We supply schools, colleges and routine laboratories with bench instruments. They ask us for a monocular compound microscope with its own light, for transmitted-light work on prepared slides.

1. Volume is 20,000 a year. Works cost is at most 90 euros, optics included.
2. Magnifies 100, 400 and 1000 times (oil), with room for one more objective. Must accept customers' stock: RMS objectives (20.32 x 0.706 mm thread, 45 mm shoulder to specimen, 160 mm tube length) and 23.2 mm eyepieces.
3. Slides are 76 x 26 x 1 mm. From focus, at least 20 mm of travel to clear the slide for loading. A 500 g load left on the stage must not shift the focus.
4. Fine focus of at most 0.5 mm a turn, with a scale of 3 micrometres or finer. Focus works with either hand.
5. Beginners turn the coarse focus too far. Neither slide nor front lens may break.
6. An object centred at one power must still be in view at the next.
7. Pupils look in while seated. A teacher opposite must be able to look without the stand being moved.
8. Runs on 240 V through an IEC 60320 C14 inlet; brightness adjustable. School staff change the light source themselves, with one from any electrical shop, without tools and without reaching mains parts. To IEC 61010-1, including standing on a 10 degree slope.
9. For the cupboard: at most 300 mm deep, 210 mm wide and 450 mm high, cord off. At most 5 kg, as pupils carry it.
10. Used at 5 to 40 °C. Stage and knobs are wiped daily with 70% ethanol.

We assemble, turn, mill and cut gears in house. Regular suppliers cover forging, sand, investment and die casting, plastics and rubber moulding, powder metal, extrusion, sheet metal, stamping, springs, heat treatment, plating, painting, glass, cable and electrical units.

# The design

**What the brief demands in numbers**

At 1000x an eyepiece with an 18 mm field shows 18/100 = 0.18 mm of the slide, so each objective must return within 0.09 mm. The 500 g load is 5 N. I estimate the moving stage group at 0.8 kg, so the focus drive holds about 13 N.

**Stand and focus travel**

1. *The stage moves and the optics stand still.* Moving the head instead would carry the eyepiece up and down in front of a seated pupil. The stage travels 26 mm, with a 1 mm slide in focus at 24.5 mm. That leaves 24.5 mm for loading.

2. *Base and arm are die-cast aluminium, joined by four M6 screws.* The base shell has about 640 cm² of 3 mm wall, or 0.5 kg. In sand-cast iron with 5 mm walls it would weigh 640 x 0.5 x 7.2 = 2.3 kg and take the 4.5 kg instrument past 5 kg. At 20,000 a year the dies also replace most milling, which serves the cost aim. Die casting asks for draft, even ribbed walls, and a few tenths of a millimetre of stock where seats are cut.

3. *The stage runs on balls.* 500 g at the front edge acts 163 mm from the guide: 815 N mm. On a plain slide 82 mm long, with friction 0.2, that alone gives 0.2 x 2 x 815/82 = 4 N of drag, and the stage would stick and jump at 3 micrometre steps. Two rows of four 4 mm balls run in hardened, ground vee tracks instead. Outer balls stand 60 mm apart, so the load adds 815/60/2 = 7 N at each. Two set screws push one track sideways to remove play. The condenser needs no such steps and gets a dovetail with sprung brass gibs.

**Coarse and fine focus on one axis**

4. *One rack serves both motions.* A 24-tooth, module 0.5 pinion lifts 37.7 mm a turn, so fine focus needs at least 76:1. A single pair with a 12-tooth pinion would need a wheel 450 mm across. A separate fine screw would need a second precision slide. Stepped 12/38 gears fit inside the left coarse knob. Three meshes give 1.19 mm a turn, which is too coarse; four give 0.375 mm. With 150 ticks, one division is 2.5 micrometres.

5. *Three identical reduction gears are metal injection moulded.* At 60,000 a year this avoids cutting two sets of teeth on each. The bores are reamed afterwards.

6. *Friction decides which motion runs.* A 40 N wave spring presses a nylon washer on the right hub and draws the left hub onto a 45 degree cone. At friction 0.15 the drag is 0.15 x 40 x (13 + 14.5) = 165 N mm. The load asks for 13 x 6 = 78 N mm. A small spring on the fine shaft gives 4.7 N, and 2 x 0.2 x 4.7 x 2.55 = 4.8 N mm of drag, with friction taken high because the gear teeth must bear it. Through the gears that holds about 480 N mm at the pinion, then slips. The last mesh then carries 480/9.5 = 51 N, about 120 MPa at the tooth root, which steel gears bear.

**Saving the slide from beginners**

7. *An adjustable stop ends coarse travel at focus.* A pin in the left hub meets a lever clamped on the bearing sleeve. A fixed stop can't allow for the tolerances between stage and optics. Tightened to 500 N mm, the M24 lock ring clamps with 500/(0.2 x 24) = 104 N, and the lever slips at 2 x 0.15 x 104 x 13.7 = 430 N mm.

8. *The 40x and 100x fronts retract.* Fine focus can still raise the stage 1.5 mm to its end stop, while the 100x tip stands only 0.27 mm from the specimen. Both lens cells retract 2.5 mm against a spring of 0.34 N/mm. At 1.5 mm it presses with 0.34 x (4.5 + 1.5) = 2 N. The 10x front is 7.2 mm away and stays rigid.

**Returning each objective to the same spot**

9. *A four-port nosepiece turns on a preloaded ball race.* A plain pivot 12 mm long with 0.02 mm of play would swing the specimen point, 46 mm below it, by 0.02 x 46/12 = 0.08 mm, nearly the whole allowance. Twenty-four balls on a 69 mm circle, pressed by a 46 N spring, leave no play. A sprung 5 mm ball drops into a hard click ring, which is turned to centre the ports before its screws are tightened. The rotor is chromed die-cast zinc, the fixed dish aluminium.

10. *Objectives are turned brass and aluminium around stock lenses.* Mount lengths set the air gaps. The middle doublet of each high power is centred by hand and a shim sets the 45 mm distance. This costs labour, but avoids specially ground lens sets.

**Viewing from either side**

11. *A 45 degree prism head turns on a dovetail ring.* A fixed head would be simpler but fails the teacher opposite. A side screw locks it and holds it captive for over two turns.

**Light that staff can service**

12. *A 12 V, 20 W halogen lamp plugs into a G4 socket.* A soldered LED board would outlast it but is no lamp that staff can buy and plug in. A 6 V filament of the same power is more compact, so its light is easier to gather, but many shops stock only 12 V. The lamp draws 20/12 = 1.7 A, and an 8 ohm rheostat dims it. This sits on the 12 V side, so no mains reaches its wheel; at its darkest it sheds 5 to 8 W. Earthed cast walls surround the lamp, and a door with a thumb screw opens onto that space. The tray is flame-retardant polycarbonate; door, light exit and dimmer wheel are glass-filled PBT.

**Made, by family**

- Die cast, then machined: base, arm, stage, carriage, dish; in zinc, rotor, knob hubs, condenser carrier, lock ring. The zinc iris ring needs no machining.
- Moulded: tray, door, covers, knobs, hand rests, filter holder. Side openings need slides or lie on the parting line.
- Turned: sleeves, shafts, barrels, mounts, eyetube. Pinions are then hobbed.
- Stamped: gear plates, stopper, washers, cages, iris leaves, click ring.
- Extruded and sawn: prism seat.
- Bought: lenses, prism, balls, screws, dowels, transformer, inlet, switch, dimmer, lamp and socket.

**Order of assembly**

1. Clamp the sleeve with its stopper in the arm; add drag parts, pinion, coarse shaft, hubs, gears, fine shaft and knobs.
2. Screw in the tracks, lay the rack in its window, slide the carriage up with the condenser's lift already in it and its balls in grease, remove play, then fix the rack.
3. Fit the back cover and stage, and bolt on the base.
4. Wire the tray, connect earth, and screw it on through the feet.
5. Fit nosepiece, condenser, objectives, head and eyepiece. Centre them and set the upper stop at focus.

**Check against the brief**

1. Cost: not costed, so the 90 euros aren't shown; suppliers' prices and our own hours must be added up before release. Castings, mouldings, common gears and stock lenses serve it.
2. Spare port and thread: met, four ports of 20.32 x 0.706 mm for three objectives. Eyepieces: the bore is 23.2 mm, but only 25 mm deep, so longer barrels won't seat. Customers' eyepieces have to be measured, and the eyetube bored deeper if theirs are longer. Powers, image quality and tube length: to be tested.
3. Loading travel: met, 24.5 mm. Nothing in the model holds the slide on the stage yet; clips must be added. Holding 500 g: to be tested; worked drag is twice the load, but the stage's sag under it has still to be worked out.
4. Fine focus: met, 0.375 mm a turn and 2.5 micrometres a division. Knobs on both sides: met, though only the right one has the scale.
5. Slide and lens safety: to be tested. About (430 + 165 + 8 x 6)/27 = 24 N at the knob's rim, the stage's weight included, shifts the stopper; the rack's end stop and sprung cells then remain.
6. Centring: to be tested.
7. Seated view and turning head: met, with the eyepiece at 45 degrees, its top 392 mm above the bench, and free to turn to the far side. Only 1.5 mm of wall covers the head screw's thread, because the dovetail is shallow; whether it bears a hard turn of the screw is to be tested.
8. Inlet, dimming and tool-free lamp change: met, with the stand laid on its side. Lamp from any electrical shop: met where they sell 12 V halogen ones; missed where new halogen ones may no longer be brought to market, as in the EU. There an LED capsule fits the socket, but one of 2 W draws 2/12 = 0.167 A, so the 8 ohm dimmer takes only 0.167 x 8 = 1.3 V off it and hardly dims it. A dimmer that suits LED capsules has still to be worked out, and the model doesn't have it. The 12 V lamp's larger filament or the LED's scattered chips may light the field less evenly, which is to be tested at all three powers, as are the LED's brightness and dimming. IEC 61010-1, with reach to mains parts and lamp heat: to be tested. The transformer and a turned head put the centre of mass up to 10 mm off the middle, so on a 10 degree side slope it could tip only with that centre above (79 - 10)/tan 10° = 391 mm, the instrument's full height: met. Front and back: to be tested.
9. Size: met, about 267 x 183 x 392 mm with the head forward, over switch and eyepiece. Mass: met, 4.5 kg.
10. Temperature and ethanol on ABS and paint: to be tested. Nothing is sealed, so it is wiped, never flooded.

design.py (build123d, millimetres) builds the pieces and their assembly, and ends with product, the parts list, where each made piece names the folder of its shop programs. Its other words: bodies: what moves as one, the first standing still; joins: how the copies of a body hold; joints: a tree, each at 0 in the pose drawn; stops: copies that meet at the end of a range; couples: gears, screws, belts and cables; followers: pushed along until they touch; springs: their two ends; order: each copy with the way it comes from, and how far; show: about six seconds of the product at work; pushed: stays until it is moved on; bends: pressed aside as the other moves; carries: the load of its use; yearly: how many are made in a year; spec: the ratings, loads, sizes and flows of such a product; turn: leaves its place by turning; harnesses: wires and cables with their ends, holds and runs, cut to length. Part 1 of 4:

FILE: design.py
"""Monocular compound microscope. The light runs up the z axis, the user sits at +x, and +y is the right side."""
from collections import namedtuple
from functools import cache
from itertools import pairwise
from math import acos, asin, cos, degrees, pi, radians, sin, tan

from build123d import *


DRAFT = 1
SHUT_OFF = 3  # lean of the edges along which a mould's halves shut on each other
STOCK = 0.4  # left on a casting where it is machined
FIT = 0.04  # comes off a shaft that runs or slips in its bore
WAVE_H = 0.6  # of a wave washer as fitted
COARSE_PITCH = {2: 0.4, 2.5: 0.45, 3: 0.5, 4: 0.7, 6: 1}
UP, DOWN, FRONT, BACK, RIGHT, LEFT = (Vector(v) for v in ((0, 0, 1), (0, 0, -1), (1, 0, 0), (-1, 0, 0), (0, 1, 0), (0, -1, 0)))
SIDES = (-1, 1)
ON_BASE = (Align.CENTER, Align.CENTER, Align.MIN)

Drilled = namedtuple("Drilled", "at along d depth tap tap_depth countersink reamed", defaults=(0, 0, 0, 0))  # reamed: what the drill leaves for the reamer
Gear = namedtuple("Gear", "teeth shift")
Spring = namedtuple("Spring", "wire outer active_coils free_length fitted_length")
Lens = namedtuple("Lens", "d rim below above land", defaults=(0, 0.4))  # below and above are the radii of its faces, inside a flat land


def tapped(at, along, size, depth, pitch=None):
    pitch = pitch or COARSE_PITCH[size]
    return Drilled(at, along, size - pitch, depth + 2 * pitch, size, depth)


def polar(radius, angle):
    return radius * cos(radians(angle)), radius * sin(radians(angle))


# Base
FOOT_H, FOOT_D, FOOT_SEAT = 6, 17, 2
FEET = [(x, s * 79) for x in (-116, 55) for s in SIDES]
BASE_BACK, BASE_CORNER, BASE_FRONT, BASE_BOW, BASE_SIDE = -153.5, -131, 66.5, 3, 90
BASE_RIM, BASE_WALL, BASE_DRAFT = 18, 3, 2
ROOF_Z, ROOF_SLOPE, BROW_Z, BROW_SLOPE = 66, 8.5, 61, 12.5  # where the side and front slopes meet the light axis
SPINE_Z, SPINE_D, PEDESTAL_Z, PEDESTAL_FRONT, PEDESTAL_T = 66, 65, 73, -92, 6
ARM_HALF = 26
ARM_BOLTS = [(x, s * 17) for x in (-138, -116) for s in SIDES]
REST_PLAN = [(-144, 28), (-21, 28), (0, 35), (38, 86), (38, 95), (-124.5, 95), (-124.5, 86)]
REST_LOW, REST_SUNK, REST_PROUD = 42, 1.2, 0.8
EARTH_AT = Vector(-100, -8, 50)
EXIT_SCREWS = [polar(23, a) for a in (0, 120, 240)]
EXIT_D, EXIT_FIN, EXIT_GAP, EXIT_FINS, EXIT_LEDGE, EXIT_H = 63, 2.25, 2.5, 4, 14, 22.5
EXIT_DECK = EXIT_FINS * (EXIT_FIN + EXIT_GAP) - EXIT_GAP
WELL_X, WELL_HALF, WELL_WALL = (-24.5, 32), 25, 2  # the lamp well
BASE_HOLES = [*(tapped((x, y, BASE_RIM), UP, 4, 12.5) for x, y in FEET), tapped(EARTH_AT, UP, 4, 9.5)]

# Tray and the electrical units on it
TRAY_INSET, TRAY_WALL = 2, 2.5
TRAY_FLOOR = FOOT_H + TRAY_WALL
REAR_WALL = Vector(BASE_CORNER - BASE_BACK, ARM_HALF - BASE_SIDE).normalized()
INLET = Plane(Vector(BASE_BACK, -ARM_HALF, 25.5) + REAR_WALL * 34, -REAR_WALL, REAR_WALL.cross(UP)).offset(-TRAY_INSET)
INLET_CUT, INLET_FLANGE, INLET_PANEL, INLET_DEPTH, INLET_TOP = (27.5, 32), (31, 36), 2, 24, 44.5
SWITCH = Plane((-95, BASE_SIDE - TRAY_INSET, BASE_RIM), FRONT, RIGHT)
SWITCH_CUT, SWITCH_L, SWITCH_TABS = (19.8, 13), 18.9, (0, 7)  # the cut-out narrows toward its floor, which centres the switch
TRANSFORMER_AT, CORE_H = Vector(-5, -57, BASE_RIM), 24
TRANSFORMER_HOLES = [Vector(a * 24, b * 19) for a in SIDES for b in SIDES]
DIMMER_AT, DIMMER_SPAN, WHEEL_D, WHEEL_H, WHEEL_Z = Vector(-30, 63, 24), 72, 60, 6, 10
WHEEL_BORE = 5.99  # a light press on the 6 mm D shaft, whose flat takes the torque
PLATE_T, SHIM_T = 1.5, 0.5
LAMP_Z, SOCKET_X, SOCKET_T, SOCKET_SPAN = 30, -21, 9, 12
DOOR_HINGE, DOOR_HALF, DOOR_END, DOOR_SCREW_X, DOOR_T = Vector(-28, 0, 11.1), 24, 30, 38, 2
DOOR_PIN, REFLECTOR_X, REFLECTOR_SPAN, REFLECTOR_FLOOR, WING_H = 5, 30, 43, (50, 43), 8.5
WINGS = [(angle, size[0] / 2, size[1] - 2) for angle in (-90, 0, 90) for size in [REFLECTOR_FLOOR[::-1] if angle else REFLECTOR_FLOOR]]  # angle, start of the bend and width
REFLECTOR_SCREWS = [(REFLECTOR_X + s * REFLECTOR_SPAN / 2, 0) for s in SIDES]
BRACKET_Z, BRACKET_T, BRACKET_BACK, BRACKET_HALF, BRACKET_TAB, BRACKET_TOP = 13.8, 2, -47, 31, 11, 41
BRACKET_SCREWS = [(-41, s * 21) for s in SIDES]
TIES = [(-82, -10), (-56, 8)]

# Inside the switch, from the panel's face: a sprung plunger in the rocker's stem tips a blade over the middle tab
ROCKER_Z, FULCRUM_Z, SWITCH_FLOOR, SWITCH_TILT = 1, -9, -11.3, 10  # rocker and blade tilt so far each way, against each other
BLADE_X, BLADE_W, BLADE_T, BLADE_EAR_H, CONTACT_H = (-4.5, 8), 4, 0.5, 3.7, 0.3
ROCKER_R, ROCKER_UNDER, STEM_D, STEM_L, STEM_PLAY = 8.3, 2, 4, 7.8, 0.05
PLUNGER_D, PLUNGER_L, PLUNGER_R = 2.4, 5, 0.6
SWITCH_THROW = 2 * SWITCH_TILT
PIVOT_OVER, PIVOT_ASIDE = polar(ROCKER_Z - FULCRUM_Z, SWITCH_TILT)  # the rocker's pivot from the fulcrum, square to the blade and along it
BLADE_EAR_X = STEM_L * sin(radians(SWITCH_THROW)) + STEM_D / 2 * cos(radians(SWITCH_THROW)) - PIVOT_ASIDE + STEM_PLAY
PLUNGER_REACH = (PIVOT_OVER - BLADE_T - PLUNGER_R) / cos(radians(SWITCH_THROW)) + PLUNGER_R
SWITCH_SPRING = Spring(0.3, 2.2, 8, 7.5, PLUNGER_REACH - PLUNGER_L)
ROCKER_AT, BLADE_AT = (Plane(SWITCH.location * Pos(0, 0, z) * Rot(0, s * SWITCH_TILT, 0)) for z, s in ((ROCKER_Z, 1), (FULCRUM_Z, -1)))  # switched off
PLUNGER_SEAT = ROCKER_AT.offset(-SWITCH_SPRING.fitted_length)

# Arm
ARM_BACK, ARM_FRONT, ARM_TOP, ARM_R, NOSE_D = -152.3, -91.2, 280, 1.5, 62
ARM_PROFILE = [(ARM_BACK, PEDESTAL_Z - 0.7), (ARM_FRONT, PEDESTAL_Z - 0.7), (ARM_FRONT, 228.5), (-17, 255.1), (33, 277.4), (33, ARM_TOP + 0.8), (-40, ARM_TOP + 0.8), (ARM_BACK, 255)]
COVER_X, COVER_T, COVER_HALF, COVER_Z = -150, 2.2, 23.5, (75, 252.8)
BACK_SCREW_Z = (111.5, 219.5)
BACK_SCREWS = [(s * 19.2, z) for z in BACK_SCREW_Z for s in SIDES]
CHANNEL_X, CHANNEL_HALF, CHANNEL_TOP, WEB_X, CHANNEL_R = -105, 23, 186, -108.5, 4.5
DOVETAIL_D, DOVETAIL_H, DOVETAIL_LAND, DOVETAIL_ANGLE = 36.8, 4.5, 0.3, 45
DOVETAIL_NECK = DOVETAIL_D - 0.1  # of the head's ring, which runs free of the lip once the screw is slack
DOVETAIL_FLARE = 1 / tan(radians(DOVETAIL_ANGLE))
SOCKET_DEPTH, LIP_D, ENTRY_D, ENTRY_SHIFT, CLAMP_Z, CLAMP_TIP = 4.7, 41, 45.6, 2.6, 277, 0.2  # the screw keeps the head captive for over two turns

# Focus guide
STROKE, TO_FOCUS, STAGE_TOP, STAGE_T = 26, 24.5, 169, 10  # a 1 mm slide is in focus 1.5 short of the end
STAGE_Z = STAGE_TOP - STAGE_T
RAIL, RAIL_Z, RAIL_L, RAIL_SPAN, RAIL_SCREW_Y = 10, 129, 102, 86, 18.5
RAIL_ROOM = 0.4  # behind the right track block, which set screws push onto the balls
BALL_D, BALL_Y, BALL_Z, BALL_PITCH, BALLS = 4, 12.4, 124, 20, 4
BALL_X = CHANNEL_X + RAIL / 2
VEE = BALL_D / 2 / sin(radians(45))  # from a ball's centre to the root of its track
BAR_X, BAR_HALF, BAR_Z, BAR_SCREW_Z = CHANNEL_X + 0.7, 11.5, (77, STAGE_Z), 150  # the rack has 0.2 of play, which the stage's weight takes up
CAGE_T, CAGE_Z = 0.5, (PEDESTAL_Z + 0.5, CHANNEL_TOP - STROKE / 2 - 0.5)  # a cage that creeps is set back by the base and by the channel's end
TONGUE_X = BAR_X + RAIL
RACK_W, RACK_Z, RACK_SCREWS, RACK_GAPS, WINDOW_HALF = 10, (79, 137.5), (83.5, 133), (-19, 3), 9.5

# Focus drive; places along it count from the arm's middle, and its turned pieces have z toward the gears, on the left
FOCUS = Vector(-120, 0, 118)
MODULE, BACKLASH, PRESSURE_ANGLE = 0.5, 0.04, 20
PINION, SMALL, LARGE, LIFT_PINION = Gear(24, 0), Gear(12, 0.3), Gear(38, -0.3), Gear(20, 0)  # four meshes give 0.375 mm a fine turn
GEAR_CENTRES = MODULE * (SMALL.teeth + LARGE.teeth) / 2
FOCUS_RATE, LIFT_RATE = (pi * MODULE * gear.teeth / 360 for gear in (PINION, LIFT_PINION))  # mm a degree
SMALL_W, LARGE_W, GEAR_Y, SUN_Y, GEAR_ANGLE = 7.6, 2.5, (35.7, 43, 45.9), 53.4, -30
GEAR_PINS = [polar(GEAR_CENTRES, a) for a in (GEAR_ANGLE, -GEAR_ANGLE)]  # the middle gear has the second to itself
GEAR_PLACES = [Pos(*GEAR_PINS[k % 2], y) * Rot(0, 0, GEAR_ANGLE + k % 2 * (2 * GEAR_ANGLE - 360 / LARGE.teeth)) for k, y in enumerate(GEAR_Y)]
KNOB_Y, KNOB_D, KNOB_L, KNOB_BAND, KNOB_RIBBED = 33, 54, 25, 5, 24.4
HUB_D, HUB_FLOOR, HUB_Y, HUB_END, HUB_THREAD, HUB_FLATS, GEAR_COVER_Y = 47.6, 2.5, 38.8, 41, (7, 0.75), 5.5, 56.1
KNOB_FILLET = 1  # inside corners of the fine and condenser knobs
JOURNAL_D, CONE_L = 20, 0.5  # the tension spring draws the left hub onto a cone, which centres it without play
DOWEL_SEAT = 2.98  # a press fit on ISO 2338 dowels 3 m6
POSTS, POST_H = [polar(18, a) for a in (-85, 85, 180)], 21
FINE_Y, FINE_L, FINE_HUB, FINE_SKIRT, FINE_GAP, FINE_TICKS, CAP_D, CAP_T = 57.3, 27.5, 12.5, 49, 1.2, 150, 21, 0.8
FINE_D, FINE_BORE, FINE_FLATS, FINE_STEP, FINE_END = 3, 3.03, 2.2, 62.6, 75.5
THRUST_Y = GEAR_COVER_Y + PLATE_T + SHIM_T
FINE_SPRING = Spring(0.5, 5.2, 3, 6.8, FINE_STEP - THRUST_Y)  # its drag locks the gears for coarse focus, and slips before their teeth yield
SLEEVE_D, SLEEVE_BORE_D, SLEEVE_ENDS, SLEEVE_WINDOW, SLEEVE_SCREW_Y = 22, 14, (-38.5, 35.6), (4.5, 12), 19
TENSION_Y, TENSION_W, TENSION_D, TENSION_WAVE, TENSION_RIM, TENSION_THREAD = 26.3, 4.3, 57, 0.9, 0.65, (21, 0.75)  # the rim stops the ring before the spring is flat
KEYED_Y = TENSION_Y + TENSION_W + TENSION_WAVE
KEY_W, KEYWAYS = 3, [(8.8, (SLEEVE_ENDS[0] - 2, -KEYED_Y - 0.35)), (11.3, (ARM_HALF - 2, KNOB_Y + 2))]  # floor and ends

# Upper stop: the lock ring clamps the stopper where a pin in the left hub is to meet it
LOCK_Y, LOCK_W, LOCK_D, LOCK_REACH, LOCK_ANGLE, LOCK_THREAD = 26.2, 3.4, 48, 35, 222, (24, 0.75)
CLUTCH_D, CLUTCH_T, STOPPER_T, STOPPER_SEAT, STOPPER_W, STOPPER_REACH, STOP_PIN_R, STOP_PIN_ANGLE = 30, 0.8, 1.2, 24.5, 6, 33, 19, 20
STOPPER_Y, FOCUS_TURN, STOPPER_LEAD = LOCK_Y + LOCK_W + CLUTCH_T, TO_FOCUS / FOCUS_RATE, degrees(asin((STOPPER_W + FINE_D) / 2 / STOP_PIN_R))
STOPPER_ANGLE, STOP_PIN = STOP_PIN_ANGLE + FOCUS_TURN + STOPPER_LEAD, polar(STOP_PIN_R, STOP_PIN_ANGLE)
POST_HOLES = [tapped((x, y, POST_H), DOWN, 2.5, 5.5) for x, y in POSTS]
PLATE_HOLES = [Drilled((x, y, PLATE_T), DOWN, FINE_BORE, PLATE_T + 1, reamed=0.13) for x, y in ((0, 0), *GEAR_PINS)]
GEAR_HOLES = [Drilled((0, 0, 0), UP, FINE_BORE, SMALL_W + LARGE_W + 1, reamed=0.13)]


def tip_d(gear):
    return MODULE * (gear.teeth + 2 + 2 * gear.shift)


def steps(start, *lengths):
    """A turned profile of (diameter, z) from cylinders, each given as (diameter, z at its end)."""
    return [point for (_, z0), (d, z1) in pairwise([(0, start), *lengths]) for point in ((d, z0), (d, z1))]


# Turned pieces are (outside, bore), each a list of (diameter, z)
SLEEVE = ([*steps(SLEEVE_ENDS[0], (JOURNAL_D - FIT, -30.3), (TENSION_THREAD[0], -27.3), (19.8, -ARM_HALF), (SLEEVE_D - FIT, ARM_HALF), (LOCK_THREAD[0], 28.8), (22.8, 29.9),
                  (STOPPER_SEAT, STOPPER_Y + STOPPER_T), (CLUTCH_D, KNOB_Y - 0.2)), (JOURNAL_D + 2 * CONE_L + 0.4, KNOB_Y - 0.2), *steps(KNOB_Y + CONE_L + 0.2, (JOURNAL_D - 0.4, SLEEVE_ENDS[1]))],
          steps(SLEEVE_ENDS[0], (SLEEVE_BORE_D, SLEEVE_ENDS[1])))  # a cone and plain journals for the ball races
PINION_HALF, PINION_END, END_GEAR_Y = 6, HUB_Y - 0.2, GEAR_Y[0]
FOCUS_PINION = (steps(-PINION_END, (SLEEVE_BORE_D - FIT, -19), (10.5, -PINION_HALF), (tip_d(PINION), PINION_HALF), (10.5, 19), (SLEEVE_BORE_D - FIT, END_GEAR_Y), (tip_d(LARGE), PINION_END)),
                steps(-PINION_END, (8.2, PINION_END)))
COARSE_END = HUB_END + 2.1
COARSE_SHAFT = (steps(-COARSE_END, (HUB_THREAD[0], -HUB_Y), (8, HUB_Y), (HUB_THREAD[0], COARSE_END)), steps(-COARSE_END, (4, COARSE_END)))
FINE_SHAFT = ([(2.4, -FINE_END), (FINE_D, 0.3 - FINE_END), (FINE_D, FINE_END - 0.3), (2.4, FINE_END)], [])
SUN_GEAR = (steps(0, (tip_d(SMALL), LARGE_W)), steps(0, (FINE_D, LARGE_W)))  # slides along the shaft, and grips only on its knurl
TENSION_RING = ([(TENSION_D - 1, 0), (TENSION_D, 0.5), (TENSION_D, TENSION_W + TENSION_RIM - 0.5), (TENSION_D - 1, TENSION_W + TENSION_RIM)],
                steps(0, (TENSION_THREAD[0], TENSION_W), (28.6, TENSION_W + TENSION_RIM)))

# Stage, carriage and condenser lift
STAGE_X, STAGE_HALF, STAGE_OPENING = (-90.5, 63), 62, 28
STAGE_RIBS = ((-88.7, -63, -24, 24, 43, 61.2), (-60.2, -45, -30, 30, 45, 60.2))
STAGE_SCREWS = [(x, s * 30) for x in (-80, -46) for s in SIDES]
STAGE_HOLES = [*(Drilled((a * 35, b * 35, STAGE_T), DOWN, 3.2, 4) for a in SIDES for b in SIDES), Drilled((-52.5, 0, STAGE_T), DOWN, 3.2, 4),
               *(Drilled((-48.5, s * 16, STAGE_T), DOWN, 2.5, 4) for s in SIDES), *(tapped((x, y, 0), UP, 4, 6.5) for x, y in STAGE_SCREWS)]
CARRIAGE_X, CARRIAGE_HALF, CARRIAGE_LOW, CARRIAGE_DRAFT, EAR_Z, SKIRT_X, SKIRT_Z = (-91, -36), 24.5, 82.5, 0.7, 153.5, -89, 77
WAY_X, WAY_HALF, WAY_ANGLE, WAY_PLAY, CHEEK_Y, CHEEK_FACE_D, CHEEK_BORES = -40.5, 21.2, 60, 0.2, 24, 16, (11.5, 8)
WAY_FLARE = 1 / tan(radians(WAY_ANGLE))
GIB_X, GIB_Z, GIB_D, GIB_L, GIB_SPRING = -38, (103, 141), 3, 7, Spring(0.5, 2.9, 12, 13, 10.4)  # two sprung gibs on the right take up the slide's play
GIB_Y = WAY_HALF - (GIB_X - WAY_X) * WAY_FLARE - GIB_L
GIB_FLAT_Y, GIB_FLAT_W = 18.4, 7  # flats in the carrier's flank, on which the gibs' holes start
CHEEK_RECESS = ((-44.5, -37.5), (135.5, 141.5))
LIFT, LIFT_STROKE, LIFT_STOP = Vector(-49, 0, 106.5), 12, Vector(-38.5, -CARRIAGE_HALF, 133)
LIFT_RACK_T, LIFT_RACK_Z, LIFT_RACK_SCREWS, LIFT_RACK_GAPS = 4, (93, 133), (97.5, 128.5), (-3, 11)
LIFT_KNOB_Y, LIFT_KNOB_D, LIFT_KNOB_L, LIFT_SEAT_D, LIFT_END = 42, 25, 10, 4.5, 34
LIFT_SHAFT = (steps(7 - LIFT_KNOB_Y, (LIFT_SEAT_D + 0.07, -28), (14, -CHEEK_Y), (CHEEK_BORES[0] - FIT, -17), (8.5, -RACK_W / 2), (tip_d(LIFT_PINION), RACK_W / 2),
                    (CHEEK_BORES[1] - FIT, CHEEK_Y + WAVE_H), (6, LIFT_END)), [])
CONDENSER_Z, HOLD_D, HOLD_BORE, CONDENSER_SCREW_Z = 140, 48, 37, 144
CARRIER_LOW, CARRIER_SEAT, CARRIER_TOP, CARRIER_D, CARRIER_BORE, NOTCH_Y = 90, 146.8, 152.8, 52, 42.5, 17.5
NECK_D, CENTRING_Z, CENTRING_ANGLES = (40, 41.5), (CARRIER_SEAT + CARRIER_TOP) / 2, (0, 120, 240)  # three screws on the flared neck centre the sleeve and draw it up
CENTRING_R = sum(NECK_D) / 4 + 0.15
CONDENSER_SLEEVE = ([*steps(CONDENSER_Z, (HOLD_D, CARRIER_SEAT)), *zip(NECK_D, (CARRIER_SEAT, CARRIER_TOP))], steps(CONDENSER_Z, (HOLD_BORE, CARRIER_TOP)))
CONDENSER_SLEEVE_HOLES = [tapped((0, -HOLD_D / 2, CONDENSER_SCREW_Z), RIGHT, 2.5, 7)]
NOTCH_Z = (LIFT_STOP.Z - 1, LIFT_STOP.Z + 1 + LIFT_STROKE)
CARRIAGE_HOLES = [*(Drilled((x, y, STAGE_Z), DOWN, 4.5, 7) for x, y in STAGE_SCREWS), *(tapped((TONGUE_X, 0, z), FRONT, 3, 8.5) for z in (*RACK_SCREWS, BAR_SCREW_Z)), tapped(LIFT_STOP, RIGHT, 2, 6.5)]
CARRIER_HOLES = [*(tapped((WAY_X, 0, z), FRONT, 3, 7) for z in LIFT_RACK_SCREWS), *(tapped((*polar(CARRIER_D / 2, a), CENTRING_Z), Vector(polar(-1, a)), 3, 6) for a in CENTRING_ANGLES),
                 *(Drilled((GIB_X, GIB_FLAT_Y, z), LEFT, GIB_D + 0.1, GIB_FLAT_Y - GIB_Y + GIB_SPRING.fitted_length - 0.05) for z in GIB_Z)]
RAIL_HOLES = [tapped((-RAIL / 2, RAIL_SCREW_Y - CHANNEL_HALF + RAIL / 2, s * RAIL_SPAN / 2), FRONT, 3, RAIL + 1) for s in SIDES]
BAR_HOLES = [Drilled((BAR_X - BALL_X, 0, z), FRONT, 3.4, RAIL + 1, countersink=6.8 * (z == BAR_SCREW_Z)) for z in (*RACK_SCREWS, BAR_SCREW_Z)]
RAIL_ROOT, RAIL_RELIEF = BALL_Y + VEE - CHANNEL_HALF + RAIL / 2, 1.5

# Condenser, from its shoulder
IRIS_D, IRIS_BORE, IRIS_LOW, CONDENSER_TOP = 61, 58.7, -9, 28.5
GROOVE_D, GROOVE_W, GROOVE_Z, CLIP_WIRE, CLIP_ANGLE = 59.6, 1.1, (-8.3, -6.8), 1, 290  # for the filter holder's barbs and for the clip under the iris
CONDENSER_LENS, TOP_LENS, CONDENSER_SEAT = Lens(30, 2, 17, 33, 1.2), Lens(13, 2.3, 6, 0, 0.5), 16.5  # numerical aperture 1.25 in oil
IRIS_PLATE_Z, IRIS_PLATE_T, IRIS_RING_Z, IRIS_RING_T, IRIS_RING_D, IRIS_CEILING = -4.8, 1, -3.2, 1.7, 57.9, -1  # the leaves lie between plate and ring
CONDENSER = ([(IRIS_D - 0.6, IRIS_LOW), (IRIS_D, IRIS_LOW + 0.3), (IRIS_D, -0.5), (IRIS_D - 1, 0), (HOLD_BORE - FIT, 0), (HOLD_BORE - FIT, 19.5), (20, CONDENSER_TOP)],
             steps(IRIS_LOW, *(step for z in GROOVE_Z for step in ((IRIS_BORE, z), (GROOVE_D, z + GROOVE_W))), (IRIS_BORE, IRIS_PLATE_Z), (IRIS_RING_D + 0.1, IRIS_CEILING), (30.1, CONDENSER_SEAT), (28, 17))
             + steps(26, (12.3, CONDENSER_TOP - TOP_LENS.rim), (13.1, CONDENSER_TOP)))
LEAVES, LEAF_T, LEAF_STEP, APERTURE, LEAF_W, LEAF_ARC = 8, 0.1, 0.11, 29, 7.5, (-5, 140)  # so long that their tips never leave the plate
PIVOT_R, DRIVE_ANGLE, CLOSED_D, IRIS_SWING, LEVER_W = 23.2, -20, 1.7, 60, 6
IRIS_PIN, IRIS_PIN_L, IRIS_PLAY, RIVET_D, RIVET_HEAD = 1.5, 2, 0.06, 0.8, (1.2, 0.35)
IRIS_GATE_Y = 0.7 - IRIS_BORE / 2  # a flat on the plate keeps its gate's vestige off the bore
LEAF_Z, LEAF_STUDS = IRIS_PLATE_Z + RIVET_HEAD[1], [Vector(polar(PIVOT_R, a)) for a in (0, DRIVE_ANGLE)]
LEAF_TURN = 2 * degrees(asin((APERTURE - CLOSED_D) / 4 / PIVOT_R))
LEVER_ANGLE = 90 + IRIS_SWING / 2
LEVER_SLOT = IRIS_D * sin(radians(IRIS_SWING / 2) + asin(LEVER_W / IRIS_D))
HOLDER_H, BARB_Y, FINGER_ROOT, FINGER_SLIT = 4.5, (8, 15), -6, 1.2

# Nosepiece: z runs down its slanted axis from the arm's seat; the objectives' axes meet in the apex
TILT, SHOULDER_Z, PORT_REACH, APEX, PORTS = 24, 239.5, 58, 31, 4
TURRET_AXIS = DOWN.rotate(Axis.Y, -TILT)
TURRET = Plane(UP * (SHOULDER_Z + PORT_REACH) + TURRET_AXIS * APEX, FRONT.rotate(Axis.Y, -TILT), TURRET_AXIS)
PORT = [Pos(0, 0, -APEX) * Rot(0, 0, 180 - k * 360 / PORTS) * Rot(0, TILT, 0) * Pos(0, 0, PORT_REACH) for k in range(PORTS)]
RMS, RMS_L, PORT_FACE_D = (20.32, 0.706), 4.5, 25  # RMS objective thread, 0.8 in x 36
ROTOR_D, ROTOR_TOP, ROTOR_PARTING, ROTOR_LEDGE, ROTOR_SPHERES = 80, 4.5, 7, 13, (54.5, 59.6)
DISH_D, DISH_PARTING = 73.4, 3
DISH_T, DISH_H, DISH_SCREWS = 4, 11.3, [(-8, s * 25.5) for s in SIDES]
ROTOR_HUB_D, ROTOR_BORE, LEDGE_D, STUD_D, STUD_L = 19, 8.1, 73.6, 8, 12
RACE_R, RACE_Z, RACE_BALL, RACE_GROOVE, RACE_BALLS = 34.5, (DISH_H + ROTOR_LEDGE) / 2, 2.381, 2.5, 24  # 3/32 in balls carry and centre the rotor
RACE_PLACES = [polar(RACE_R, (k + 0.5) * 360 / RACE_BALLS) for k in range(RACE_BALLS)]
TURRET_SPRING, TURRET_WASHER = Spring(1.2, 11, 3, 14, 7.8), 1  # keeps the rotor on its balls against the detent
ROTOR_SEAT = DISH_H + STUD_L - TURRET_SPRING.fitted_length - TURRET_WASHER
DETENT_R, DETENT_ANGLE, DETENT_BALL, DETENT_NOTCH, DETENT_FLOOR, CLICK_T = 29.5, 225, 5, 3.5, 2.7, 0.8
DETENT_Z = ROTOR_LEDGE - CLICK_T - (DETENT_BALL**2 - DETENT_NOTCH**2) ** 0.5 / 2
CLICK_SCREWS = [polar(22.5, DETENT_ANGLE + k * 360 / PORTS) for k in range(PORTS)]
ROTOR_HOLES = [tapped((x, y, ROTOR_LEDGE), UP, 2, 5) for x, y in CLICK_SCREWS]
DISH_HOLES = [tapped((0, 0, DISH_H), DOWN, 6, DISH_H + 2), Drilled((*polar(DETENT_R, DETENT_ANGLE), DISH_H), DOWN, DETENT_BALL + 0.02, DISH_H - DETENT_FLOOR - 0.1, reamed=0.12)]
ARM_HOLES = [Drilled(FOCUS + RIGHT * ARM_HALF, LEFT, SLEEVE_D, 2 * ARM_HALF + 1, reamed=0.5), *(tapped((x, y, PEDESTAL_Z), UP, 6, 12) for x, y in ARM_BOLTS),
             *(Drilled((CHANNEL_X, a * RAIL_SCREW_Y, RAIL_Z + b * RAIL_SPAN / 2), BACK, 3.4, 4.5) for a in SIDES for b in SIDES),
             *(tapped(FOCUS + (-16, s * SLEEVE_SCREW_Y, 0), FRONT, 3, 6.5) for s in SIDES), *(tapped((BALL_X, ARM_HALF, RAIL_Z + s * RAIL_SPAN / 2), LEFT, 2.5, 4.5) for s in SIDES),
             *(tapped((COVER_X, y, z), FRONT, 3, 7) for y, z in BACK_SCREWS), tapped((0, NOSE_D / 2, CLAMP_Z), LEFT, 3, 7),
             *(tapped(TURRET.from_local_coords((*p, -SHIM_T)), -TURRET_AXIS, 3, 6.5) for p in DISH_SCREWS)]
DETENT_SEAT = DETENT_Z - 1.73  # the ball nests in the end coil
DETENT_SPRING = Spring(0.55, 4.7, 4, 7.8, DETENT_SEAT - DETENT_FLOOR)

# Objectives, from the shoulder toward the specimen, which lies 45 away
RMS_END = [(19.4, -RMS_L), *steps(0.5 - RMS_L, (RMS[0], -1.3), (19.2, 0))]
CELL_THREAD, STOP_THREAD, RETAINER_THREAD, CELL_BACK, CELL_LEDGE, RETRACT = (18, 0.5), (16, 0.5), (11, 0.5), 25, 38, 2.5
LENSES = {  # from the rear, each with the z of its flat face; they image the specimen 150 above the shoulder at apertures of 0.25, 0.65 and 1.25
    "10x": {"Rear doublet": (Lens(10, 3, 16), 20), "Front doublet": (Lens(8, 3, 7.1), 36.5)},
    "40x": {"Rear doublet": (Lens(8, 3, 8.9), 35), "Middle doublet": (Lens(6, 2.5, 5.4), 41.6), "Front lens": (Lens(5, 0.6, 2, 0, 0.5), 44.3)},
    "100x": {"Rear doublet": (Lens(8, 3, 10.6), 38.3), "Middle doublet": (Lens(6, 2.5, 5.3), 41.9), "Second lens": (Lens(5, 0.4, 2.35), 43.7), "Front lens": (Lens(2.2, 0.2, 0.7), 44.7)},
}
SEATS = {power: [(lens.d + 0.1, z) for lens, z in stack.values()] for power, stack in LENSES.items()}
SHORT_BARREL = ([*RMS_END, (23.5, 0), (23.5, 16.2), (22.9, 16.5), (21.5, 16.5), (21.5, 31), (20.5, 31.5)], steps(-RMS_L, (10, -2), (17.5, 25), (CELL_THREAD[0], 31.5)))
NOSE_CONE = ([*steps(16, (14, 26.5), (CELL_THREAD[0], 30.4), (17, 31.5)), (19, 31.5), (10, 37.8)], steps(16, *SEATS["10x"], (6.5, 37.8)))
LONG_BARREL = ([*RMS_END, (23.5, 0), (23.5, 17.7), (22.9, 18), (21.5, 18), (21.5, 33), (17.5, 40), (15.5, 41)], steps(-RMS_L, (STOP_THREAD[0], 0.5), (15.5, 2), (15, CELL_LEDGE), (12.2, 41)))
PARFOCAL_T = 0.3  # the shim is picked to bring the focus 45 from the shoulder
MOUNT_D, MOUNT_BACK, MIDDLE_L, MIDDLE_LEDGE, LENS_PLAY = 10, 30, 3.4, 0.4, 0.02  # the mounts' lengths set the air gaps
CELL_FLOOR = {power: LENSES[power]["Middle doublet"][1] + MIDDLE_LEDGE for power in ("40x", "100x")}
MIDDLE_MOUNT = (steps(-MIDDLE_L, (MOUNT_D - 0.2, 0)), steps(-MIDDLE_L, (6 + LENS_PLAY, -MIDDLE_LEDGE), (5.2, 0)))
REAR_MOUNT = {power: (steps(MOUNT_BACK, (MOUNT_D - 0.03, floor - MIDDLE_L)), steps(MOUNT_BACK, (8 + LENS_PLAY, SEATS[power][0][1]), (7.2, floor - MIDDLE_L))) for power, floor in CELL_FLOOR.items()}
RETAINER, RETAINER_SLOT = (steps(CELL_BACK + 0.5, (RETAINER_THREAD[0], MOUNT_BACK)), steps(CELL_BACK + 0.5, (8.2, MOUNT_BACK))), (1.5, 0.8)
CENTRING_HOLES = [Drilled((*polar(6, a), 40.2), Vector(polar(-1, a)), 1.2, 1.5) for a in range(0, 360, 90)]  # the middle mount is pushed through them until the coma is gone
CELL_GUIDE = steps(CELL_BACK, (15 - FIT, CELL_LEDGE - PARFOCAL_T), (12, 42.8))
CELL_MOUTH = [(RETAINER_THREAD[0], MOUNT_BACK + 0.8), (10.5, MOUNT_BACK + 2)]
SPRUNG_CELL = ([*CELL_GUIDE, (7, 44.4)], steps(CELL_BACK, *CELL_MOUTH, (MOUNT_D, CELL_FLOOR["40x"]), (4.2, 43.7), (SEATS["40x"][-1][0], 44.4)))  # the tips stand proud of the glass
OIL_CELL = ([*CELL_GUIDE, (4.5, 44.73)], [*steps(CELL_BACK, *CELL_MOUTH, (MOUNT_D, CELL_FLOOR["100x"]), (5 + LENS_PLAY, SEATS["100x"][2][1]), (3, 44)), *steps(44.4, (1.6, 44.5), (SEATS["100x"][-1][0], 44.73))])
REAR_STOP = (steps(-RMS_L, (STOP_THREAD[0], -0.5), (12.2, CELL_BACK - RETRACT)), steps(-RMS_L, (9, CELL_BACK - RETRACT)))
REAR_STOP_HOLES = [Drilled((s * 6.1, 0, -RMS_L), UP, 1.2, 1.5) for s in SIDES]  # for a pin spanner
CELL_SPRING = Spring(0.9, 14.4, 8, 30, CELL_BACK + 0.5)
DUST_PLUG = ([*RMS_END, (23, 0), (23, 3), (22, 3.5)], steps(-RMS_L, (15, 1.5)))

# Head: z of the eye frame runs up the eyetube from where it crosses the light axis
HEAD_Z, HEAD_HALF, HEAD_WALL, INCLINE = 283, 30, 2, 45
EYE = Plane((0, 0, 278), FRONT.rotate(Axis.Y, INCLINE), UP.rotate(Axis.Y, INCLINE))
HEAD_X, HEAD_ROOF, HEAD_SLOPE, HEAD_FACE = (-42, 48), 40.3, 12, 48.5
PRISM_W, SEAT_T, SEAT_HALF, SEAT_WALL, TUBE_THREAD, TUBE_END = 18, 3.5, 28.7, (38, 44), (24, 1), 117  # 160 mm tube length through the prism
SEAT_X, UPRIGHT_HALF = (-40.4, 46.7), 27  # the seat's floor closes a rebate in the cover
PRISM_Z, PRISM_RISE = 4, PRISM_W * sin(radians(INCLINE))
PRISM_TIP = PRISM_W / 2 + PRISM_RISE
PRISM_BED = [(24, SEAT_T), (24, 5.6), (PRISM_TIP - 1.3, 5.6), *((PRISM_TIP - rise, PRISM_Z + rise) for rise in (1.3, 0.4)), (PRISM_TIP - 0.4, PRISM_Z), (18.5, PRISM_Z), (18.5, SEAT_T),
             (-7.6, SEAT_T), (-7.6, PRISM_Z), (-10, PRISM_Z), (-10, SEAT_T)]  # a lip and two lands: the long face mirrors against air
MIRROR = Pos(-PRISM_W / 2, 0, PRISM_Z + PRISM_W - PRISM_RISE) * Rot(0, -INCLINE / 2, 0)
PRISM_PAD, PAD_X, CLIP_T, CLIP_R, CLIP_W = (6, 8, 1), 14, 0.5, 1, 10
CLIP_KNEE, CLIP_END = ((MIRROR * Pos(x, 0, PRISM_PAD[2] + CLIP_T / 2)).position for x in (-1.8, PAD_X + PRISM_PAD[0] / 2))
PRISM_CLIP = [(-20, SEAT_T + CLIP_T / 2), (CLIP_KNEE.X, SEAT_T + CLIP_T / 2), (CLIP_KNEE.X, CLIP_KNEE.Z), (CLIP_END.X, CLIP_END.Z)]
EYE_IN_HEAD = Pos(0, 0, -HEAD_Z) * EYE.location
SEAT_PROFILE = [(SEAT_X[0], 0), (SEAT_X[1], 0), (SEAT_X[1], SEAT_T), (45, SEAT_T), *((p.X, p.Z) for p in ((EYE_IN_HEAD * Pos(v, 0, t)).position for v, t in
                ((45 / sin(radians(INCLINE)) - SEAT_WALL[1], SEAT_WALL[1]), (-15, SEAT_WALL[1]), (-15, SEAT_WALL[0]), (40 / sin(radians(INCLINE)) - SEAT_WALL[0], SEAT_WALL[0])))), (40, SEAT_T),
                *PRISM_BED, (SEAT_X[0], SEAT_T)]
RING_SCREWS, HEAD_SCREWS, HEAD_SCREW_SINK = [polar(15.5, a) for a in (60, 180, 300)], [(-33, s * 20) for s in SIDES], 2
SEAT_HOLES = [Drilled((0, 0, 0), UP, 15, SEAT_T + 1), *(Drilled((x, y, 0), UP, 3.4, SEAT_T + 1) for x, y in RING_SCREWS), *(Drilled((x, y, 0), UP, 2.4, SEAT_T + 1) for x, y in HEAD_SCREWS),
              tapped((EYE_IN_HEAD * Pos(0, 0, SEAT_WALL[1])).position, -EYE.z_dir, TUBE_THREAD[0], 8, TUBE_THREAD[1])]
RING_H = HEAD_Z - ARM_TOP
DOVETAIL_RING = ([(DOVETAIL_NECK + 2 * (DOVETAIL_H - DOVETAIL_LAND) * DOVETAIL_FLARE, z) for z in (-DOVETAIL_H, DOVETAIL_LAND - DOVETAIL_H)] + [(DOVETAIL_NECK, 0), (60, 0), (60, RING_H)], steps(-DOVETAIL_H, (18, RING_H)))
RING_HOLES = [tapped((x, y, RING_H), DOWN, 3, RING_H + DOVETAIL_H + 1) for x, y in RING_SCREWS]
CLAMP_SCREW = ([(CLAMP_TIP, 0), (3, (3 - CLAMP_TIP) / 2 * DOVETAIL_FLARE), (3, 12), (7, 12), (8, 12.5), (8, 20.5), (7, 21)], [])
CLAMP_Y = DOVETAIL_NECK / 2 + (ARM_TOP - CLAMP_Z + CLAMP_TIP / 2) * DOVETAIL_FLARE
EYEPIECE_D, FIELD_Z, FIELD_NUMBER, EYEPIECE_TOP = 23.2, -10, 18, 30  # 23.2 mm eyepiece standard, from its shoulder
EYE_LENS, FIELD_LENS_Z, SPACER_L, GRIP_THREAD = Lens(25, 7.3, 177, 22.9, 1), 8, 6.7, (27, 0.5)  # a pair of 25 mm focal length
EYE_SEAT = FIELD_LENS_Z + 2 * EYE_LENS.rim + SPACER_L
EYETUBE = ([*steps(SEAT_WALL[0], (TUBE_THREAD[0], 42), (22.5, SEAT_WALL[1]), (27.5, 81.5)), (26.5, 82), (25, 82), (25, TUBE_END)], steps(SEAT_WALL[0], (20, 92), (EYEPIECE_D, TUBE_END)))
EYEPIECE = ([(22.4, -22), *steps(-21.4, (EYEPIECE_D - FIT, 0), (28, 1.3), (26, 3.1), (GRIP_THREAD[0], FIELD_LENS_Z))],
            steps(-22, (21, FIELD_Z - 1), (FIELD_NUMBER, FIELD_Z), (21, 4), (23.2, FIELD_LENS_Z)))
EYEPIECE_GRIP = ([(30.5, 2), (31.5, 2.5), (31.5, 26.7), (30.5, 27.2), (28.5, 27.2), (28.5, EYEPIECE_TOP - 0.5), (27.5, EYEPIECE_TOP)],
                 steps(2, (GRIP_THREAD[0], 9), (26.5, 11), (EYE_LENS.d + 0.1, EYE_SEAT), (23.2, EYEPIECE_TOP)))
LENS_SPACER = (steps(0, (EYE_LENS.d, SPACER_L)), steps(0, (23.2, SPACER_L)))

Thread = namedtuple("Thread", "male d pitch start end")  # along z, from the end where it starts
THREADS = {
    "Bearing sleeve": [Thread(True, *TENSION_THREAD, -30.3, -27.3), Thread(True, *LOCK_THREAD, ARM_HALF, 28.8)],
    "Lock ring": [Thread(False, *LOCK_THREAD, LOCK_W, 0)],
    "Tension ring": [Thread(False, *TENSION_THREAD, TENSION_W, 0)],
    "Coarse shaft": [Thread(True, *HUB_THREAD, s * COARSE_END, s * (HUB_Y + 1.2)) for s in SIDES],
    "Fine shaft": [Thread(True, FINE_D, COARSE_PITCH[FINE_D], s * FINE_END, s * (FINE_Y + FINE_HUB - 1)) for s in SIDES],
    "Condenser pinion": [Thread(True, 6, COARSE_PITCH[6], LIFT_END, CHEEK_Y + 1.8)],
    "Short barrel": [Thread(True, *RMS, -RMS_L, -1.3), Thread(False, *CELL_THREAD, 31.5, 25)],
    "Nose cone": [Thread(True, *CELL_THREAD, 26.5, 30.4)],
    "Long barrel": [Thread(True, *RMS, -RMS_L, -1.3), Thread(False, *STOP_THREAD, -RMS_L, 0.5)],
    "Rear stop": [Thread(True, *STOP_THREAD, -0.5, -RMS_L)],
    **{name: [Thread(False, *RETAINER_THREAD, CELL_BACK, CELL_MOUTH[0][1])] for name in ("Lens cell", "Immersion cell")},
    "Mount retainer": [Thread(True, *RETAINER_THREAD, MOUNT_BACK, CELL_BACK + 0.5)],
    "Dust plug": [Thread(True, *RMS, -RMS_L, -1.3)],
    "Head clamp screw": [Thread(True, 3, COARSE_PITCH[3], 0, 11)],
    "Eyetube": [Thread(True, *TUBE_THREAD, SEAT_WALL[0], 42)],
    "Eyepiece barrel": [Thread(True, *GRIP_THREAD, FIELD_LENS_Z, 3.1)],
    "Eyepiece grip": [Thread(False, *GRIP_THREAD, 2, 9)],
}


# Features that many pieces share
def turned(outside, bore):
    ends = [(0, outside[-1][1]), (0, bore[-1][1] if bore else outside[0][1])] if not bore or bore[-1][1] < outside[-1][1] else []
    with BuildPart() as body:
        with BuildSketch(Plane.XZ):
            Polygon(*[(d / 2, z) for d, z in [*outside, *ends, *bore[::-1]]], align=None)
        revolve(axis=Axis.Z)
    return body.part


def ring(outer, inner, height):
    return turned(steps(0, (outer, height)), steps(0, (inner, height)))


def drilled(profile, holes):
    with BuildPart() as body:
        add(turned(*profile))
        add(drills(holes), mode=Mode.SUBTRACT)
    return body.part


def drafted(sketch, z, angle=DRAFT, plane=Plane.XY):
    """The sketch at z[0], narrowing toward z[1]."""
    solid = Solid.extrude_taper(sketch.face(), (0, 0, abs(z[1] - z[0])), angle)
    return plane.location * Pos(0, 0, z[0]) * (solid if z[1] > z[0] else solid.mirror(Plane.XY))


def pad(x, y, z, angle=DRAFT, radius=0, plane=Plane.XY):
    """A block between limits, narrowing from z[0] toward z[1]."""
    with BuildSketch() as outline, Locations((sum(x) / 2, sum(y) / 2)):
        Rectangle(abs(x[1] - x[0]), abs(y[1] - y[0]))
        if radius:
            fillet(outline.vertices(), radius)
    if angle:
        return drafted(outline.sketch, z, angle, plane)
    return plane.location * Pos(0, 0, z[0]) * Solid.extrude(outline.face(), (0, 0, z[1] - z[0]))


def pegs(places, d, z, angle=DRAFT, plane=Plane.XY):
    """Bosses or core pins of diameter d at z[0], narrowing toward z[1]."""
    peg = turned(sorted([(d, z[0]), (d - 2 * abs(z[1] - z[0]) * tan(radians(angle)), z[1])], key=lambda p: p[1]), [])
    return [plane.location * Pos(*tuple(place)[:2]) * peg for place in places]


def keyhole(d, half, back, blend):
    """A circle on the light axis, blended into a bar that runs backward."""
    with BuildSketch() as plan:
        Circle(d / 2)
        Rectangle(-back, 2 * half, align=(Align.MAX, Align.CENTER))
        fillet(plan.vertices().filter_by(lambda v: back + 1 < v.X < 0), blend)
    return plan.sketch


def both(half, middle=0):
    return middle - half, middle + half


def strip(points, thickness, radius, width):
    """Bent sheet along a centre line in xz."""
    with BuildPart() as sheet:
        with BuildSketch(Plane.XZ):
            with BuildLine():
                FilletPolyline(*points, radius=radius + thickness / 2)
            trace(line_width=thickness)
        extrude(amount=width / 2, both=True)
    return sheet.part


def drills(holes):
    """What drill, tap and countersink take out."""
    cutters = []
    for h in holes:
        profile = steps(-0.5, (h.tap, h.tap_depth), (h.d, h.depth)) if h.tap else steps(-0.5, (h.d, h.depth))
        if h.countersink:
            profile[:1] = [(h.countersink, 0), (h.d, (h.countersink - h.d) / 2)]
        cutters.append(Plane(h.at, z_dir=h.along).location * turned([*profile, (0.1, h.depth + 0.3 * h.d)], []))
    return cutters


def flutes(count, d, radius, z, lean):
    """Round grooves of a grip; they start at radius and lean inward toward z[1]."""
    way = Vector(-sin(radians(lean)), 0, cos(radians(lean)) * (1 if z[1] > z[0] else -1))
    flute = Solid.make_cylinder(d / 2, abs(z[1] - z[0]), Plane((radius, 0, z[0]), RIGHT, way))
    return [Rot(0, 0, (k + 0.5) * 360 / count) * flute for k in range(count)]


@cache
def teeth(gear):
    """An involute outline with a tooth on +x."""
    pitch_r, angle = MODULE * gear.teeth / 2, radians(PRESSURE_ANGLE)
    base_r, tip_r = pitch_r * cos(angle), tip_d(gear) / 2
    root_r = tip_r - 2.25 * MODULE
    at_base = (MODULE * (pi / 2 + 2 * gear.shift * tan(angle)) - BACKLASH) / (2 * pitch_r) + tan(angle) - angle
    start_r = max(base_r, root_r + 0.1)

    def flank(tooth, side):
        rolls = [(r, acos(min(base_r / r, 1))) for r in (root_r, start_r, (start_r + tip_r) / 2, tip_r)]
        return [polar(r, tooth * 360 / gear.teeth + side * degrees(at_base - tan(a) + a)) for r, a in rolls]

    edges = []
    for k in range(gear.teeth):
        a, b = flank(k, -1), flank(k, 1)[::-1]
        edges += [Edge.make_line(*a[:2]), Edge.make_three_point_arc(*a[1:]), Edge.make_line(a[3], b[0]),
                  Edge.make_three_point_arc(*b[:3]), Edge.make_line(*b[2:]), Edge.make_line(b[3], flank(k + 1, -1)[0])]
    return Face(Wire(edges))


# Base
def base_plan(inset):
    with BuildSketch() as plan:
        with BuildLine():
            Polyline((BASE_FRONT, BASE_SIDE), (BASE_CORNER, BASE_SIDE), (BASE_BACK, ARM_HALF), (BASE_BACK, -ARM_HALF), (BASE_CORNER, -BASE_SIDE), (BASE_FRONT, -BASE_SIDE))
            ThreePointArc((BASE_FRONT, -BASE_SIDE), (BASE_FRONT + BASE_BOW, 0), (BASE_FRONT, BASE_SIDE))
        make_face()
        if inset:
            offset(amount=-inset, kind=Kind.INTERSECTION)
        fillet(plan.vertices().filter_by(lambda v: abs(v.Y) > 2 * ARM_HALF), max(5 - inset, 2.5))
    return plan.sketch

@cache
def base_form(inset):
    """The base's outside, or with an inset the room in it."""
    walls = drafted(base_plan(inset), (BASE_RIM, PEDESTAL_Z + 1), BASE_DRAFT)
    half = ARM_HALF + 1 - inset
    with BuildPart() as spine:
        add(drafted(keyhole(SPINE_D + 1.5 - 2 * inset, half, BASE_BACK - 5, 6 + inset), (45, SPINE_Z - inset), BASE_DRAFT))
        add(pad((BASE_BACK - 5, PEDESTAL_FRONT + 1 - inset), both(half), (45, PEDESTAL_Z - PEDESTAL_T if inset else PEDESTAL_Z + STOCK), BASE_DRAFT))
        fillet(spine.edges().filter_by(Axis.Y).sort_by_distance((PEDESTAL_FRONT - inset, 0, SPINE_Z - inset))[0], 3)
        fillet(spine.edges().sort_by_distance((SPINE_D / 2, 0, SPINE_Z))[0], 1)
        add(walls, mode=Mode.INTERSECT)
    with BuildPart() as form:
        add(walls)
        for s in SIDES:
            split(bisect_by=Plane(UP * ROOF_Z, z_dir=UP.rotate(Axis.X, s * ROOF_SLOPE)).offset(-inset), keep=Keep.BOTTOM)
        split(bisect_by=Plane(UP * BROW_Z, z_dir=UP.rotate(Axis.Y, BROW_SLOPE)).offset(-inset), keep=Keep.BOTTOM)
        roof = form.faces().filter_by(lambda f: f.normal_at().Z > 0.9).edges()
        fillet([e for e in roof if roof.count(e) == 1], 0.8 if inset else 3)
        add(spine.part)
    return form.part


def shoulder(rise, low, lean=BASE_DRAFT):
    """The base's right shoulder from z = low upward, swollen by rise."""
    roof = lambda y: ROOF_Z + rise - y * tan(radians(ROOF_SLOPE))
    edge = BASE_SIDE + rise - (roof(BASE_SIDE) - BASE_RIM) * tan(radians(BASE_DRAFT))
    foot = edge + (roof(edge) - low) * tan(radians(lean))
    with BuildPart() as form:
        with BuildSketch(Plane.YZ) as outline:
            Polygon((0, low), (foot, low), (edge, roof(edge)), (0, roof(0)), align=None)
            fillet(outline.vertices().sort_by_distance((edge, roof(edge)))[0], 3.5 + rise)
        extrude(amount=200, both=True)
    return form.part


def rest_form(gap):
    """The right hand rest, or with a gap its recess."""
    with BuildSketch() as plan:
        Polygon(*REST_PLAN, align=None)
        fillet(plan.vertices(), 3)
        if gap:
            offset(amount=gap + 0.3)
    with BuildPart() as rest:
        add(shoulder(REST_PROUD, REST_LOW - gap))
        add(shoulder(-REST_SUNK, BASE_RIM, SHUT_OFF), mode=Mode.SUBTRACT)
        add(drafted(plan.sketch, (ROOF_Z, REST_LOW - 1) if gap else (REST_LOW - 1, ROOF_Z)), mode=Mode.INTERSECT)
    return rest.part


def make_right_hand_rest():
    return rest_form(0)


def make_left_hand_rest():
    return rest_form(0).mirror(Plane.XZ)


def base_notches():
    """Room for the tray's inlet and switch panels; the base closes the switch's cut-out."""
    upright = Plane((INLET.origin.X, INLET.origin.Y, 0), INLET.x_dir, UP)
    return [pad(both(18.9), both(4), (BASE_RIM, INLET_TOP + 0.5), SHUT_OFF, plane=upright),
            pad(both(14.6, SWITCH.origin.X), both(4, SWITCH.origin.Y), (BASE_RIM, BASE_RIM + SWITCH_CUT[1] / 2), SHUT_OFF),
            pad(both(11.5, SWITCH.origin.X), (SWITCH.origin.Y - 0.55, BASE_SIDE + 2), (BASE_RIM, BASE_RIM + 8), SHUT_OFF)]


def well_walls(top):
    """The walls round the lamp, thickening from just off the base's rim toward top."""
    z = (BASE_RIM + (0.3 if top > BASE_RIM else -0.3), top)
    return pad((WELL_X[0] - WELL_WALL, WELL_X[1] + WELL_WALL), both(WELL_HALF + WELL_WALL), z, -DRAFT, 2 + WELL_WALL) - pad(WELL_X, both(WELL_HALF), z, DRAFT, 2)


def lamp_well():
    """Earthed walls that part the lamp from the mains and take its heat; the bracket covers the notch for the leads"""
    return well_walls(SPINE_Z) - pad(both(5, WELL_X[0]), both(7), (BASE_RIM, LAMP_Z + 8), BASE_DRAFT)


@cache
def base_casting():
    with BuildPart() as ribs:
        for s in SIDES:
            add(pad((BASE_BACK, -22), both(1.5, s * (ARM_HALF - 0.5)), (SPINE_Z, 50), BASE_DRAFT))
            add(pad(both(15), (s * (WELL_HALF + 1), s * SPINE_D / 2), (SPINE_Z, 58.3), BASE_DRAFT))
            for x in (-75, 28):
                add(pad(both(1.7, x), (s * (ARM_HALF - 1), s * (BASE_SIDE + 2)), (SPINE_Z, 44), BASE_DRAFT))
        for x, y in FEET:
            add(pad(both(1.7, x), (y, y * 1.2), (SPINE_Z, BASE_RIM + 2)))
        add(pegs(FEET, 9.7, (SPINE_Z, BASE_RIM)))
        add(pegs([EARTH_AT], 10, (PEDESTAL_Z, EARTH_AT.Z)))
        add(lamp_well())
    with BuildPart() as base:
        add(base_form(0))
        add(base_form(BASE_WALL) - ribs.part, mode=Mode.SUBTRACT)
        add([rest_form(0.3), rest_form(0.3).mirror(Plane.XZ), *base_notches()], mode=Mode.SUBTRACT)
        add(pegs([(0, 0)], 36, (SPINE_Z - 4, SPINE_Z + 1), 4) + pegs(EXIT_SCREWS, 3.1, (SPINE_Z - 4, SPINE_Z + 1), 3), mode=Mode.SUBTRACT)
        add(pegs(ARM_BOLTS, 7.3, (PEDESTAL_Z - PEDESTAL_T, PEDESTAL_Z + 1), 3), mode=Mode.SUBTRACT)
    return base.part


def make_base():
    with BuildPart() as base:
        add(base_casting())
        split(bisect_by=Plane.XY.offset(PEDESTAL_Z), keep=Keep.BOTTOM)
        add(drills(BASE_HOLES), mode=Mode.SUBTRACT)
    return base.part


def inlet_window():
    return pad(both(INLET_CUT[0] / 2), both(INLET_CUT[1] / 2), (1, -3), plane=INLET)


def tray_notches():
    """Openings for the dimmer's wheel and the switch"""
    wall, switch = both(3, SWITCH.origin.Y - 1), both(SWITCH_CUT[0] / 2, SWITCH.origin.X)
    return [pad(both(22, DIMMER_AT.X), wall, (BASE_RIM, WHEEL_Z - 0.8), SHUT_OFF),
            pad(switch, wall, (BASE_RIM, BASE_RIM - SWITCH_CUT[1] / 2), SHUT_OFF), pad(switch, wall, (BASE_RIM, BASE_RIM + SWITCH_CUT[1] / 2), -0.6)]
